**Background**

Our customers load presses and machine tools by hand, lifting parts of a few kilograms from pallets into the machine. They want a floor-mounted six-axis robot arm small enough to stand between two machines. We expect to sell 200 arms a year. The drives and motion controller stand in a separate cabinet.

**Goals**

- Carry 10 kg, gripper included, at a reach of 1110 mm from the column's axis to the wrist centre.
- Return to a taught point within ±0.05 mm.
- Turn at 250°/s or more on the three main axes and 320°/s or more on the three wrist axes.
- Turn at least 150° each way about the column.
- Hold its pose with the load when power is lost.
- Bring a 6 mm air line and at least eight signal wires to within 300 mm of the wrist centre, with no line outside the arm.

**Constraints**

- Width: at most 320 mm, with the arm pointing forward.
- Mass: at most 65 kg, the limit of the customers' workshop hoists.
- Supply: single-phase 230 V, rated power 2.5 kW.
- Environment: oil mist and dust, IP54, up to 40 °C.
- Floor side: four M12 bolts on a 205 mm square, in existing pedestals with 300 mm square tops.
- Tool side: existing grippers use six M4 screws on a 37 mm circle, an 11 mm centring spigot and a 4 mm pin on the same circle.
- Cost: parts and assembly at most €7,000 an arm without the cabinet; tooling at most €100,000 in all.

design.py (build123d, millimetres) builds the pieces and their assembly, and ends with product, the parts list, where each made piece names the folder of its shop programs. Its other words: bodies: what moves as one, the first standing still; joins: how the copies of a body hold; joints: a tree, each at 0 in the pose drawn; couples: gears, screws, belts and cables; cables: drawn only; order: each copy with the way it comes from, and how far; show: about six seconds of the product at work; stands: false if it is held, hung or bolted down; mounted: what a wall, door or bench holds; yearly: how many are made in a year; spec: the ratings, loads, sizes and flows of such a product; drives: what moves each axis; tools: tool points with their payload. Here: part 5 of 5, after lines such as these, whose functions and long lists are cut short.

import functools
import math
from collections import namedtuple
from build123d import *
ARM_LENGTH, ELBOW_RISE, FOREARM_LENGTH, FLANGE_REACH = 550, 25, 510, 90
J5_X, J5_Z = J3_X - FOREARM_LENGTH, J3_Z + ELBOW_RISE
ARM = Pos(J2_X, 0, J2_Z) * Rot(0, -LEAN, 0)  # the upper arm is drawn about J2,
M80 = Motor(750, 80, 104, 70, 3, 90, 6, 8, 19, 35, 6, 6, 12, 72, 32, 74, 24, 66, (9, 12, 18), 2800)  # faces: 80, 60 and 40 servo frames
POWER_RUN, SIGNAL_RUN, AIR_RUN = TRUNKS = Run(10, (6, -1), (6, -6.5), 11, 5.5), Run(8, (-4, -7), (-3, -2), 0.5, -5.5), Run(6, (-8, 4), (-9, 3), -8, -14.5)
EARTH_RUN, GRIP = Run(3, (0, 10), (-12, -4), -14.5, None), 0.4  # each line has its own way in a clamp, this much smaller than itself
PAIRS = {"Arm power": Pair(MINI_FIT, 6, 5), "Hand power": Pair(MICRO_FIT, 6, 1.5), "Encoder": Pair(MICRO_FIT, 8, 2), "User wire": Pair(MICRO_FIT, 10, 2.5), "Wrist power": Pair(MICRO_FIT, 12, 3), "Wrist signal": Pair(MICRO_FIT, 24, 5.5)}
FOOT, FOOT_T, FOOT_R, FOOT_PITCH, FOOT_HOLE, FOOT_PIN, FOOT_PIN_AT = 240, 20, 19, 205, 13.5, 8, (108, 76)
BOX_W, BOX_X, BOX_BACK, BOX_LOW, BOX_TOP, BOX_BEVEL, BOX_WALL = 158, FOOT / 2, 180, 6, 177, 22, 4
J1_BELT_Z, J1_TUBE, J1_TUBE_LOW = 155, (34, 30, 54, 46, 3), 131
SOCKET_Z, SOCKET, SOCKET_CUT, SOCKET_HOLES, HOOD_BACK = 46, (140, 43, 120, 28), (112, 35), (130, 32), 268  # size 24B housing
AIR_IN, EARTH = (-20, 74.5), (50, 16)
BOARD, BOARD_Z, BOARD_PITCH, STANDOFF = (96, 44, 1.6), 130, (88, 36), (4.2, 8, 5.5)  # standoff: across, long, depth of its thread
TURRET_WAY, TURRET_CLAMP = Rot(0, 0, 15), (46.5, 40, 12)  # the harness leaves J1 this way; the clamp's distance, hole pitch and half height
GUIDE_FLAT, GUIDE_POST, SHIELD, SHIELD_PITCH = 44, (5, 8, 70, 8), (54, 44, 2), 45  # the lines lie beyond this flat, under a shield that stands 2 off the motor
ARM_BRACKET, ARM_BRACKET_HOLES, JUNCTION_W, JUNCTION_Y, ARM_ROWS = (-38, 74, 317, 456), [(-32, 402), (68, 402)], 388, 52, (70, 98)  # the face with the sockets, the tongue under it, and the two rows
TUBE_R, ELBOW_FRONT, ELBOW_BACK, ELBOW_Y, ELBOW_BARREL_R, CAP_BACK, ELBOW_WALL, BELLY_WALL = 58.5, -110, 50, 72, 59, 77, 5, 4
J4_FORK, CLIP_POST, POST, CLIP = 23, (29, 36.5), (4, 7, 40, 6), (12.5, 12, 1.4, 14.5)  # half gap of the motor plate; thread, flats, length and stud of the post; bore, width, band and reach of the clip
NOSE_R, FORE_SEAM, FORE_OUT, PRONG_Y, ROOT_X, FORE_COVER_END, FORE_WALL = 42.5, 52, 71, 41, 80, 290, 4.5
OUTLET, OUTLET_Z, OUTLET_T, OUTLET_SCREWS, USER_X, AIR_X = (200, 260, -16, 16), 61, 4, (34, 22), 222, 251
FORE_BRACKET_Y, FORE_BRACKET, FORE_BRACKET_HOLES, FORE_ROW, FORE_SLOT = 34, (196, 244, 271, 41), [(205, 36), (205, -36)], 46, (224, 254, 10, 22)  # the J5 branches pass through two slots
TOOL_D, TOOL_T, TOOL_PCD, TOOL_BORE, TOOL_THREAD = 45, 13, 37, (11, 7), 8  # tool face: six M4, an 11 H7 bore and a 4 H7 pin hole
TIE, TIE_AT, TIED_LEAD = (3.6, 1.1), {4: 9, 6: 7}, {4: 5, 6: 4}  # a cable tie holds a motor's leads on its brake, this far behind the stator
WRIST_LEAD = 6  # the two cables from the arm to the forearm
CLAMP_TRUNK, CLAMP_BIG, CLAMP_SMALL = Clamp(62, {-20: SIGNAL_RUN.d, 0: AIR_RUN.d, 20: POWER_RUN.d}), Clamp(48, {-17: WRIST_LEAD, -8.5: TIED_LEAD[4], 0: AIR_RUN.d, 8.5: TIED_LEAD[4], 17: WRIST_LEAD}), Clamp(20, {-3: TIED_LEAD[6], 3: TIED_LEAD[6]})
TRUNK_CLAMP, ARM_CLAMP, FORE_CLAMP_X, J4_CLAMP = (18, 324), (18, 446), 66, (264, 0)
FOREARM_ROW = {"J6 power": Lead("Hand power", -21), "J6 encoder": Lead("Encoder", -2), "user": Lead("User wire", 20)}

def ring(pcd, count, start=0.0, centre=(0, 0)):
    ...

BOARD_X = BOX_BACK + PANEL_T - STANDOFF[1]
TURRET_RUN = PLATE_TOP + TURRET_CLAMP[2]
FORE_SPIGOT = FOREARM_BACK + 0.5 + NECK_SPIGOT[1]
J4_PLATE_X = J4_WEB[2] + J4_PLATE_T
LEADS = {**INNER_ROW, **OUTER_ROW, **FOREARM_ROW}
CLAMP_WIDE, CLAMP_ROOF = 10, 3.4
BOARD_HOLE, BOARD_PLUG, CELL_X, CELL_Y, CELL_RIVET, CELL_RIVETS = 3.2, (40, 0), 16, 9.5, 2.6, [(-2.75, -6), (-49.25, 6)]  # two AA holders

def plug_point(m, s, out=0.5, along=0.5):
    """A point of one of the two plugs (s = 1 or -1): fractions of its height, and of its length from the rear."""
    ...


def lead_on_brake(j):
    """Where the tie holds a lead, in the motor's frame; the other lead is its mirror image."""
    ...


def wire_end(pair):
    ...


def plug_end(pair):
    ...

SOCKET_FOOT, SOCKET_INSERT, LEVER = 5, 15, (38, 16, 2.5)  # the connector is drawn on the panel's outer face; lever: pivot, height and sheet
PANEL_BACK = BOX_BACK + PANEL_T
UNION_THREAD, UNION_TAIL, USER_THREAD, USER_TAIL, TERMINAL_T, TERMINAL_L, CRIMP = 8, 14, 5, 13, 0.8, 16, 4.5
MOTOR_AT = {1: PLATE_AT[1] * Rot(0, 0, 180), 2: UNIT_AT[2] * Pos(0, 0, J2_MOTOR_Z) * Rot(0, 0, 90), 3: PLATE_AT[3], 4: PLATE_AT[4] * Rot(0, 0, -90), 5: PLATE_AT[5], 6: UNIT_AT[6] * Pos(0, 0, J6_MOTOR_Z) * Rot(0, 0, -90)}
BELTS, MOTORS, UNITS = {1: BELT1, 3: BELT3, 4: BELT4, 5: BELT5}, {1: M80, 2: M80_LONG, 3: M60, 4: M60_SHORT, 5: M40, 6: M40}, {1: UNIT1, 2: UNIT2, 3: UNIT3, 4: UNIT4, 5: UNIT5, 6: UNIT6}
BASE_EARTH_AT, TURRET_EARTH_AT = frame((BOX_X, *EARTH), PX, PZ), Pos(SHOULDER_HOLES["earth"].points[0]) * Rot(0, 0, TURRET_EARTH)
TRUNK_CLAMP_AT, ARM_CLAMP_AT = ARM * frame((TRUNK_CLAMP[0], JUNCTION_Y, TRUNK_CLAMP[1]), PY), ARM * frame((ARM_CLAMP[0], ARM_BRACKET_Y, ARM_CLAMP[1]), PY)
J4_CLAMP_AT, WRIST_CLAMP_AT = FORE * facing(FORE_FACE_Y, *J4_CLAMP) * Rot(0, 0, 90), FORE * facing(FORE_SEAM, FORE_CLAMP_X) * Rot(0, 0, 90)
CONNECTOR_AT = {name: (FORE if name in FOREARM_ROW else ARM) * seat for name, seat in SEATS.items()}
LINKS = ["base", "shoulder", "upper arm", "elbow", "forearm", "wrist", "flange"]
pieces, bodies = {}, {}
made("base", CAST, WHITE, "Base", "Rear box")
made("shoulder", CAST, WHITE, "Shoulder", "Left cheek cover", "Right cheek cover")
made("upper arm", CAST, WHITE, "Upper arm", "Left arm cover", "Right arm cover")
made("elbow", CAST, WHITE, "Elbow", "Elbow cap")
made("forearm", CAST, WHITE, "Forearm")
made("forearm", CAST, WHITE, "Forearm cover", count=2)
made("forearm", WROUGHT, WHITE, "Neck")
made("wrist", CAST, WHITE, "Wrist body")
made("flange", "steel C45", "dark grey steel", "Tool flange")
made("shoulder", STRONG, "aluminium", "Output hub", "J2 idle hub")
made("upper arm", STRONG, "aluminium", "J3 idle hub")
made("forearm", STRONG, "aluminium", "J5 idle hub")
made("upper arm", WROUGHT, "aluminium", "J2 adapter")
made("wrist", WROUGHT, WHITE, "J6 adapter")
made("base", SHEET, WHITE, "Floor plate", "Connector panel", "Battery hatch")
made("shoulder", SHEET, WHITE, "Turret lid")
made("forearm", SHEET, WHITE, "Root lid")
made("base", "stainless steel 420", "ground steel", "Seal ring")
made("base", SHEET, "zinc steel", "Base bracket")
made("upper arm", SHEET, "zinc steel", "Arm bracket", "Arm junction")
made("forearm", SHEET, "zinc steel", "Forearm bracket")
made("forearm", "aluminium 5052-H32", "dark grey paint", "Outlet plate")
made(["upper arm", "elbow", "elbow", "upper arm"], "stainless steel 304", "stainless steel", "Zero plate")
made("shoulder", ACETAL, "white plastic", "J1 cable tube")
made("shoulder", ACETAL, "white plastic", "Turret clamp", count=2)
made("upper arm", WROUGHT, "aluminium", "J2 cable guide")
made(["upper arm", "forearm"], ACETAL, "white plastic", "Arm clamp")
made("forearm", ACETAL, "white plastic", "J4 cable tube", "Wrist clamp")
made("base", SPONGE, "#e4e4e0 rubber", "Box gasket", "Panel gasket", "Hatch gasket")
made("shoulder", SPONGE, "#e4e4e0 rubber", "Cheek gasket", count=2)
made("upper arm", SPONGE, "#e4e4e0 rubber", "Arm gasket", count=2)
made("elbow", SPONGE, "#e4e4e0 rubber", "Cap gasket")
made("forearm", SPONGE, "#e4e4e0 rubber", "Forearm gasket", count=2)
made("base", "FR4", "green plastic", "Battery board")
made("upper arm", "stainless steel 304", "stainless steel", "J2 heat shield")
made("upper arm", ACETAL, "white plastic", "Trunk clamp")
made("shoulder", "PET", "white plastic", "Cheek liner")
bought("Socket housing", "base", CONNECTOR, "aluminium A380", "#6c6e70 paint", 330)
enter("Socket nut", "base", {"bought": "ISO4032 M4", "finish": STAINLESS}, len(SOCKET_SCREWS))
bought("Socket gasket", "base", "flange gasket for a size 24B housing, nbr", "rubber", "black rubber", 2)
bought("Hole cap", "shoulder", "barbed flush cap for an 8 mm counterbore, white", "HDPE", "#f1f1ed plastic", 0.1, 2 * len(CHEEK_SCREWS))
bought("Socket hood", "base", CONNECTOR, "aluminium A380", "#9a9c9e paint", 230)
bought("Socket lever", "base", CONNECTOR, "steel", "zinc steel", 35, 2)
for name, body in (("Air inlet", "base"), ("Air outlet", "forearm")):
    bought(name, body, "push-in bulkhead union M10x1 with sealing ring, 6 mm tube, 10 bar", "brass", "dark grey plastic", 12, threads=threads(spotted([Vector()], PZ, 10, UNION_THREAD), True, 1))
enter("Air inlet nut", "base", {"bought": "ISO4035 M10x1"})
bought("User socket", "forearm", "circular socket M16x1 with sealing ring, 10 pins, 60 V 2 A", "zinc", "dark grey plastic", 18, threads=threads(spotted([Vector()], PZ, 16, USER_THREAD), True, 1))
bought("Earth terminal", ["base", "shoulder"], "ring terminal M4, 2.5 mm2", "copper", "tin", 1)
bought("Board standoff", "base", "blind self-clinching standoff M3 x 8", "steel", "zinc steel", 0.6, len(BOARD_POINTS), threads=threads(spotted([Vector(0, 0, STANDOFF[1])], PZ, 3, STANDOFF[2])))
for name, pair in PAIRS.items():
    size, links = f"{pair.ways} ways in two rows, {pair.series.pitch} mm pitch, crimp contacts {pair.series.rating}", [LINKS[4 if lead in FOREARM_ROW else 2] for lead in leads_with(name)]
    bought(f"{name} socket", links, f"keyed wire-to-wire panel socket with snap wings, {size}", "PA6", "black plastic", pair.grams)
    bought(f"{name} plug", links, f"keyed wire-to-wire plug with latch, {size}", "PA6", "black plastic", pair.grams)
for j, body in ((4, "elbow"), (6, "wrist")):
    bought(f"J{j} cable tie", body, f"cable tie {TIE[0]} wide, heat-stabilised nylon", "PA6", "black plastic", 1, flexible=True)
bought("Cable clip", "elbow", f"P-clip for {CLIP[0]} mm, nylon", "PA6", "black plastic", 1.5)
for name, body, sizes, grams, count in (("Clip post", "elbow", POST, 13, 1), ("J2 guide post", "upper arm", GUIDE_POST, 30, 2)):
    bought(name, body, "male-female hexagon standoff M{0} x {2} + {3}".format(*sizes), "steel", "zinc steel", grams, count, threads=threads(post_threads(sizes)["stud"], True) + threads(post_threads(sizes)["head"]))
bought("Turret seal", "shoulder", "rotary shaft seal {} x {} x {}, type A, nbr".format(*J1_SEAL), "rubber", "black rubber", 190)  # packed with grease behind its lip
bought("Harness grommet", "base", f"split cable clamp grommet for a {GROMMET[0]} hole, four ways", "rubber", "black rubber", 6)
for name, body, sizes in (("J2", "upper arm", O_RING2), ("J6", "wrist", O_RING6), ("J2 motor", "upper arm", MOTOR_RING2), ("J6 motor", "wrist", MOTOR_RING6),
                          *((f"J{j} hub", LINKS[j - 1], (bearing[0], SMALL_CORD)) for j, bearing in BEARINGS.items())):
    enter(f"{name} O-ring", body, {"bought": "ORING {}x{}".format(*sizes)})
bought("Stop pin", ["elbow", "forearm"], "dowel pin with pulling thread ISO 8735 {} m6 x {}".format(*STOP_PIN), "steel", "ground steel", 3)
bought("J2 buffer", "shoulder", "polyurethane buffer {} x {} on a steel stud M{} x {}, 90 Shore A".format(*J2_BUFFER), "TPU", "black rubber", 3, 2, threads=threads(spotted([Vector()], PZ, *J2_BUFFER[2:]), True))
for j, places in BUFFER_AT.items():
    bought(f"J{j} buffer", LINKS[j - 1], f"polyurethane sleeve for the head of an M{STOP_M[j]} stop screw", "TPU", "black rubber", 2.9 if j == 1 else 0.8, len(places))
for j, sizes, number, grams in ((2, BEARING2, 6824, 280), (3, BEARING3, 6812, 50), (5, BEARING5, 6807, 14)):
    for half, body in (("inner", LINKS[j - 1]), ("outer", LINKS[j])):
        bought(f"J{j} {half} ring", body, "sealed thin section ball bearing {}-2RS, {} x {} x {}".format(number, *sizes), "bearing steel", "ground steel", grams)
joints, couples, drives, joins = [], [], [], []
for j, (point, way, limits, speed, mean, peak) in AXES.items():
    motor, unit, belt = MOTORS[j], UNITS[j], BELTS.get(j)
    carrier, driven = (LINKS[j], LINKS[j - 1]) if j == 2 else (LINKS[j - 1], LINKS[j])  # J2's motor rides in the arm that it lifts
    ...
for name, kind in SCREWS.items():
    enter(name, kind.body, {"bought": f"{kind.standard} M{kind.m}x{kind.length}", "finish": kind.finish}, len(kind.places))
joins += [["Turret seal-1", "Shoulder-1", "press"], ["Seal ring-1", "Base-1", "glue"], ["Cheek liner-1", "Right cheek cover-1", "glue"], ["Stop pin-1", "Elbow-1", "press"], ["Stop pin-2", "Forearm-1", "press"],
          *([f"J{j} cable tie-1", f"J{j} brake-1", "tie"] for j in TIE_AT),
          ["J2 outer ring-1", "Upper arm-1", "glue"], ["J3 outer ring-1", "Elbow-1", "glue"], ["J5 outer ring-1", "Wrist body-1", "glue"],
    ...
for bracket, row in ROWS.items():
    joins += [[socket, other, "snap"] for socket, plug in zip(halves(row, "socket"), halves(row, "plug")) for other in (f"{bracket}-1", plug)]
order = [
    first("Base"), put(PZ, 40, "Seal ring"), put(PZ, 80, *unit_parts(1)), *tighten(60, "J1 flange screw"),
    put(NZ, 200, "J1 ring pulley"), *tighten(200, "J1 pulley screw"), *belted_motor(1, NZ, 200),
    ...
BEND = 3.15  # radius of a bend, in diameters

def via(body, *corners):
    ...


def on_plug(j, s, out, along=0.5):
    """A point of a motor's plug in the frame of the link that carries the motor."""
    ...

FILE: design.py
def cable(d, finish, *runs):
    """A cable along straight runs, rounded at their corners."""
    corners = [corner for run in runs for corner in run]
    ways = [(b[1] - a[1]).normalized() for a, b in zip(corners, corners[1:])]
    through = [(*corners[0], ways[0])]
    for (body, p), come, go in zip(corners[1:], ways, ways[1:]):
        half = math.radians(come.get_angle(go)) / 2
        reach, middle = BEND * d * math.tan(half), (come + go).normalized()
        arc = [(body, p - come * reach, come), (body, p + (go - come).normalized() * BEND * d * (1 / math.cos(half) - 1), middle), (body, p + go * reach, go)] if half > 0.05 else [(body, p, middle)]
        through += arc if half > 0.4 else arc[::2]
    through.append((*corners[-1], ways[-1]))
    return {"d": d, "finish": finish, "through": [[body, [round(v, 2) for v in p], [round(v, 4) for v in way]] for body, p, way in through]}


POWER, SIGNAL, AIR = "orange rubber", "green rubber", "blue plastic"
INSERT_X, BRANCH, BREAKOUT = PANEL_BACK - SOCKET_INSERT, {"upper arm": 5, "forearm": 4}, CLAMP_WIDE / 2 + 1
POWER_BIGHT = (68, (21, 117, 260), (31, 126, 312), (-15, 123, 340), 89)  # its turn beyond the turret clamp, three corners in the cheek, and its turn before the guide;
SIGNAL_BIGHT = (73, (15, 126, 261), (20, 127, 308), (-32, 127, 340), 93)  # 222, 237 and 245 are free, and roll between the cover's bosses over J2's whole range
AIR_BIGHT = (82, (5, 128, 262), (11, 128, 304), (-44, 128, 336), 100)
BUNDLE = ring(WRIST_LEAD / math.cos(math.radians(30)), 3, 90)  # air, wrist power and wrist signal, touching each other in the clip and in the J4 tube


def in_grommet(run, x):
    return x, run.grommet[0], SOCKET_Z + run.grommet[1]


def in_turret(x, y, z):
    return (TURRET_WAY * Pos(x, y, z)).position


def in_clamp(at, clamp, way, along):
    """The middle of a line in a clamp's way, so far from the clamp's middle along the link."""
    place, d = list(clamp.ways.items())[way]
    return (at * Pos(place, -along, (d - GRIP) / 2)).position


def trunk_held(way, along):
    return "upper arm", in_clamp(TRUNK_CLAMP_AT, CLAMP_TRUNK, way, along)


def arm_held(way, along):
    return "upper arm", in_clamp(ARM_CLAMP_AT, CLAMP_BIG, way, along)


def forearm_held(way, along):
    return "forearm", in_clamp(J4_CLAMP_AT, CLAMP_BIG, way, along)


def on_connector(name, end, beyond=0.0):
    """The wires' face of a lead's socket (end: wire_end) or plug (plug_end), or a point beyond it."""
    z = end(PAIRS[LEADS[name].pair])
    return LINKS[4 if name in FOREARM_ROW else 2], (CONNECTOR_AT[name] * Pos(0, 0, z + math.copysign(beyond, z))).position


def swerve(start, end, way):
    """An S from one point to another, which are both passed along the same way."""
    (body, a), (_, b) = start, end
    quarter = way * (b - a).dot(way) / 4
    return [start, (body, a + quarter), (body, b - quarter), end]


def up_j1(run, sag):
    """From the grommet in a slack bight and up the J1 tube to the turret clamp: 340 free, of which J1 twists each 100 by 50 degrees."""
    return via("base", in_grommet(run, BOX_X - 10), sag, in_turret(*run.bore, J1_TUBE_LOW - 8)) + via("shoulder", in_turret(*run.bore, TURRET_RUN), in_turret(run.clamp, TURRET_CLAMP[0] - CLAMP_WIDE / 2 - 2, TURRET_RUN))


def trunk(run, sag, bight, round_motor, waist, way):
    """Up J1, through the right cheek in a bight that pays out J2's swing, through the guide, round the J2 motor and up the arm to its clamp."""
    (turn, *corners, out), (u, y, w), low = bight, round_motor, -GUIDE_FLAT - (run.d - GRIP) / 2
    return (up_j1(run, sag) + via("shoulder", in_turret(run.clamp, turn, TURRET_RUN), *corners)
            + via("upper arm", (run.guide, out, low), (run.guide, y, low), (u, y, w), (u, y, 130), waist) + [trunk_held(way, -26), trunk_held(way, BREAKOUT)])


def branch(name, way, finish):
    """Beyond its clamp a trunk or wrist cable is parted, and each branch ends in a plug."""
    start = forearm_held(way, BREAKOUT) if name in FOREARM_ROW else trunk_held(way, BREAKOUT)
    return cable(BRANCH[start[0]], finish, swerve(start, on_connector(name, plug_end), Plane(CONNECTOR_AT[name]).z_dir))


def up_prong(start, way, hub, high):
    """From a socket through the arm clamp, and up the right prong."""
    return swerve(start, arm_held(way, -CLAMP_WIDE / 2 - 1), Plane(ARM).z_dir)[:3] + [arm_held(way, 14)] + via("upper arm", (hub[0], high, ARM_CLAMP[1] + 52), (hub[0], high, ARM_LENGTH + hub[1]))


def to_forearm(y, z):
    """From the J3 hub to the clip over the J4 motor, and through the J4 tube."""
    clip_x, clip_z = J4_PLATE_X + POST[2] + CLIP[2] + CLIP[0] / 2 - y, CLIP_POST[1] - CLIP[3] + z
    return via("elbow", (clip_x, CLIP_POST[0] + 11, clip_z), (clip_x, y, clip_z), (J4_PLATE_X + 6, y, ELBOW_RISE + z)) + via("forearm", (FORE_SPIGOT + 12, y, z))


def wrist_cable(name, way, hub, bore, finish):
    """From its socket in the arm to the clamp in the forearm."""
    return cable(WRIST_LEAD, finish, up_prong(on_connector(name, wire_end), way, hub, 105), to_forearm(*bore), [forearm_held(-1 - way, -14), forearm_held(-1 - way, BREAKOUT)])


def j1_lead(s, finish):
    end = on_plug(1, s, 0.5)
    y = math.copysign(42, end.Y)
    return cable(6, finish, via("base", (INSERT_X, y, SOCKET_Z), (95, y, SOCKET_Z), (45, y, end.Z), (end.X, y, end.Z), (end.X, end.Y + math.copysign(M80.plug[1] / 2, y), end.Z)))


def from_terminal(at, *more):
    """Points in the frame of a ring terminal, from the end of its crimp on."""
    return [(at * Pos(TERMINAL_L + x, y, CRIMP / 2 + z)).position for x, y, z in ((0, 0, 0), *more)]


def over_junction(name, u, y):
    """From a socket of the inner row up, and inward."""
    return [on_connector(name, wire_end)] + via("upper arm", (LEADS[name].at, ARM_ROWS[0], JUNCTION_W + 29), (u, y, JUNCTION_W + 29))


def j2_lead(name, s, down, finish):
    end = on_plug(2, s, 1, 0.8)
    return cable(5, finish, over_junction(name, *down), via("upper arm", (*down, 315), (end.X + 14, 30, 250), (end.X, end.Y - 2, 150), end))


def j3_lead(name, s, finish):
    end = on_plug(3, s, 0.5, 0)
    return cable(5, finish, over_junction(name, end.X, 42), via("upper arm", (end.X, 12, end.Z), end))


def under_tie(j, s, beyond):
    """A lead from the rear of its plug, along the stator and under the tie, up to its next corner."""
    m, d, lead = MOTORS[j], TIED_LEAD[j], lead_on_brake(j)
    start = plug_point(m, s, d / 2 / m.plug[0], 0)
    corners = [start, (start.X, start.Y, -m.stator), (lead.X, start.Y, lead.Z), (lead.X, start.Y, lead.Z - beyond)]
    return [(LINKS[j - 1], (MOTOR_AT[j] * Pos(*p)).position) for p in corners]


def j4_lead(name, s, way, hub, inside, beyond, finish):
    return cable(TIED_LEAD[4], finish, up_prong(on_connector(name, wire_end), way, hub, 101), via("elbow", (inside[0], ELBOW_Y - 2, inside[1])), under_tie(4, s, beyond)[::-1])


def j5_branch(s, way, finish):
    """From the forearm clamp through a slot of the bracket to the motor's own plug."""
    end = on_plug(5, s, 0.5, 0)
    return cable(BRANCH["forearm"], finish, [forearm_held(way, BREAKOUT), forearm_held(way, 14)], via("forearm", (FORE_SLOT[0], 18, 3 * end.Z), (end.X, 18, end.Z), end))


def j6_lead(name, s, beyond, round_motor, back, level_y, finish):
    """From the tie round the motor's side and out through the J5 hub, then in a loop round the axis, which winds and unwinds with J5, to the wrist clamp and its socket."""
    low, z, way, r = FORE_SEAM + (TIED_LEAD[6] - GRIP) / 2, 2.2 * s, max(CLAMP_SMALL.ways) * s, 26
    return cable(TIED_LEAD[6], finish, under_tie(6, s, beyond), via("wrist", *round_motor, (back, 23.5, z), (0, 23.5, z), (0, level_y, z), (0, level_y, r + 2), (-r, level_y, r + 2)),
                 via("forearm", (-r, level_y, -r), (8, level_y, -r), (32, level_y, z - 12), (FORE_CLAMP_X - 18, low, way), (110, low, way), (165, low, LEADS[name].at)), [on_connector(name, wire_end, 5), on_connector(name, wire_end)])


# Supply, from the cabinet through the size 24B socket; the cabinet takes 230 V single phase, 2.5 kW, through a 16 A breaker.
#   Motor rails: six servo drives on a 325 V link give three phases of up to 220 V, trip on overload, and stop at the reducers' peak torque.
#     J1 4.8 A, 10 A peak, and J2 5.7 A, 8.3 A peak (0.75 mm2); J3 2.8 A, 4.8 A peak, and J4 1.6 A, 3.6 A peak (0.5 mm2); J5 and J6 1.1 A, 2 A peak (0.3 mm2).
#   Brake rail: 24 V, fused at 3.15 A, one relay output a brake (0.5, 0.3 and 0.25 A; 3.2, 1.3 and 0.32 N m); each pair runs in its motor's orange lead.
#   Encoder rail: 5 V 1 A, with an RS-485 pair to each drive's feedback input, in the green leads.
#   Battery rail: 3.6 V, 0.2 mA, from the battery board through the red pair, which is spliced behind the socket's insert to a pair for each encoder; the turn counts hold with the cabinet unplugged.
#   J1's two leads come straight from the socket. The orange trunk (30 cores) and the green one (45) are parted at the trunk clamp into plugs for J2, J3, J4 and the two wrist cables;
#     these (12 and 24 cores) are parted at the forearm clamp for the J5 motor, the J6 sockets and the ten user wires. The live side is always the plug, whose contacts lie sunk.
#     Contacts are crimped on the bench, and pushed into their housings once a cable is threaded.
#   Earth: base and shoulder each have a screw and a wire from the socket's earth contact. A core of each orange lead earths its motor, and through the bare seat the link that carries it.
#   The stop button, gate and enabling switch are wired to the cabinet in two channels. The drives brake at peak torque; after 0.4 s a safety relay cuts their torque and drops the brake rail.
#     The controller lowers an axis' speed toward the ends of its range, so that its brake alone stops it there; the buffers take a jogged or sinking arm, not a crash.
#     If this slowing fails, a safety-rated monitor in the cabinet cuts the drives' torque and drops the brake rail.
#   Each lead is drawn as one round cable; it is loose ETFE cores (150 C) in a greased, braided sleeve, which twist along the cable tubes; simplified. The air line is PA12 tube 6 x 4 (100 C).
cables = [
    j1_lead(1, POWER), j1_lead(-1, SIGNAL),
    cable(POWER_RUN.d, POWER, via("base", in_grommet(POWER_RUN, INSERT_X)), trunk(POWER_RUN, (22, 6, 30), POWER_BIGHT, (73, 23, -56), (56, 23, 220), 2)),
    cable(SIGNAL_RUN.d, SIGNAL, via("base", in_grommet(SIGNAL_RUN, INSERT_X)), trunk(SIGNAL_RUN, (12, -5, 22), SIGNAL_BIGHT, (-66, 26, -56), (-36, 26, 220), 0)),
    cable(AIR_RUN.d, AIR, via("base", (PANEL_BACK - UNION_TAIL, *AIR_IN), (159, *AIR_IN), in_grommet(AIR_RUN, 134)), trunk(AIR_RUN, (4, -20, 34), AIR_BIGHT, (-63, 38, -54), (-30, 38, 210), 1)[:-1],
          [trunk_held(1, 20)], via("upper arm", (28, 109.5, 364)), up_prong(*via("upper arm", (28, 109.5, 396)), 2, (1, 12), 110)[1:], to_forearm(*BUNDLE[0]),
          via("forearm", (AIR_X, *BUNDLE[0]), (AIR_X, 0, OUTLET_Z + OUTLET_T - UNION_TAIL))),
    *(branch(name, 2, POWER) for name in ("J2 power", "J3 power", "J4 power", "wrist power")), *(branch(name, 0, SIGNAL) for name in ("J2 encoder", "J3 encoder", "J4 encoder", "wrist signal")),
    j2_lead("J2 power", -1, (70, 40), POWER), j2_lead("J2 encoder", 1, (-4, 38), SIGNAL), j3_lead("J3 power", -1, POWER), j3_lead("J3 encoder", 1, SIGNAL),
    j4_lead("J4 power", -1, 3, (9, -8), (15, -6), 30, POWER), j4_lead("J4 encoder", 1, 1, (2, -15), (8, -13), 36, SIGNAL),
    wrist_cable("wrist power", 4, (14, 2), BUNDLE[1], POWER), wrist_cable("wrist signal", 0, (-12, 2), BUNDLE[2], SIGNAL),
    j5_branch(-1, 0, POWER), j5_branch(1, 4, SIGNAL), branch("J6 power", 0, POWER), branch("J6 encoder", 4, SIGNAL), branch("user", 4, "black rubber"),
    j6_lead("J6 encoder", 1, 9, [(52, 23, 15)], 32, 57, SIGNAL), j6_lead("J6 power", -1, 13, [(50, 2, 24), (60, 25, 14)], 47, 61.5, POWER),
    cable(4, "black rubber", [on_connector("user", wire_end), on_connector("user", wire_end, 13)], via("forearm", (173, 18, 22), (USER_X, 0, 22), (USER_X, 0, OUTLET_Z + OUTLET_T - USER_TAIL))),
    cable(3, "red rubber", via("base", (BOARD_X - BOARD[2] - 7, -BOARD_PLUG[0], BOARD_Z), (145, -BOARD_PLUG[0], BOARD_Z), (145, -32, SOCKET_Z + 8), (INSERT_X, -32, SOCKET_Z + 8))),
    cable(3, "yellow rubber", via("base", *from_terminal(BASE_EARTH_AT, (14, 0, 0), (14, 0, INSERT_X - BOX_X - CRIMP / 2)))),
    cable(EARTH_RUN.d, "yellow rubber", via("base", in_grommet(EARTH_RUN, INSERT_X)), up_j1(EARTH_RUN, (-12, -22, 58)),
          via("shoulder", in_turret(EARTH_RUN.clamp, 64, TURRET_RUN), *from_terminal(TURRET_EARTH_AT, (12, 0, 0), (18, -26, 6))[::-1])),
]


def pose(seconds, *angles):
    return {"move": {f"J{j}": angle for j, angle in enumerate(angles, 1)}, "seconds": seconds}


product = {
    "name": "Six-axis industrial robot arm, 10 kg, 1110 mm",
    "yearly": 200,
    "pieces": pieces,
    "bodies": bodies,
    "joins": joins,
    "joints": joints,
    "couples": couples,
    "drives": drives,
    "tools": [{"on": "Tool flange-1", "at": [J5_X - FLANGE_REACH, 0, J5_Z], "payload_kg": 10}],  # at full stretch, with their centre 100 off the flange, J2 holds 245 of its 281 N m
    "cables": cables,
    "order": order,
    "show": [pose(1.2, -60, 25, 5, 0, 60, 0), pose(0.7, -60, 45, 8, 0, 37, 90), pose(0.7, -60, 15, -10, 0, 85, 90),
             pose(1.5, 70, -15, 5, 90, -70, -90), pose(0.8, 70, 30, -45, 90, -90, -180), pose(1.3, 0, 0, 0, 0, 0, 0)],
    "stands": False,
    "mounted": ["Base-1"],
    "spec": {"grams": 55000, "volts": 230, "watts": 2500, "ip": 54, "mates": [["Base-1", f"holes {FOOT_PITCH}"], ["Tool flange-1", f"PCD {TOOL_PCD}"]]},
}
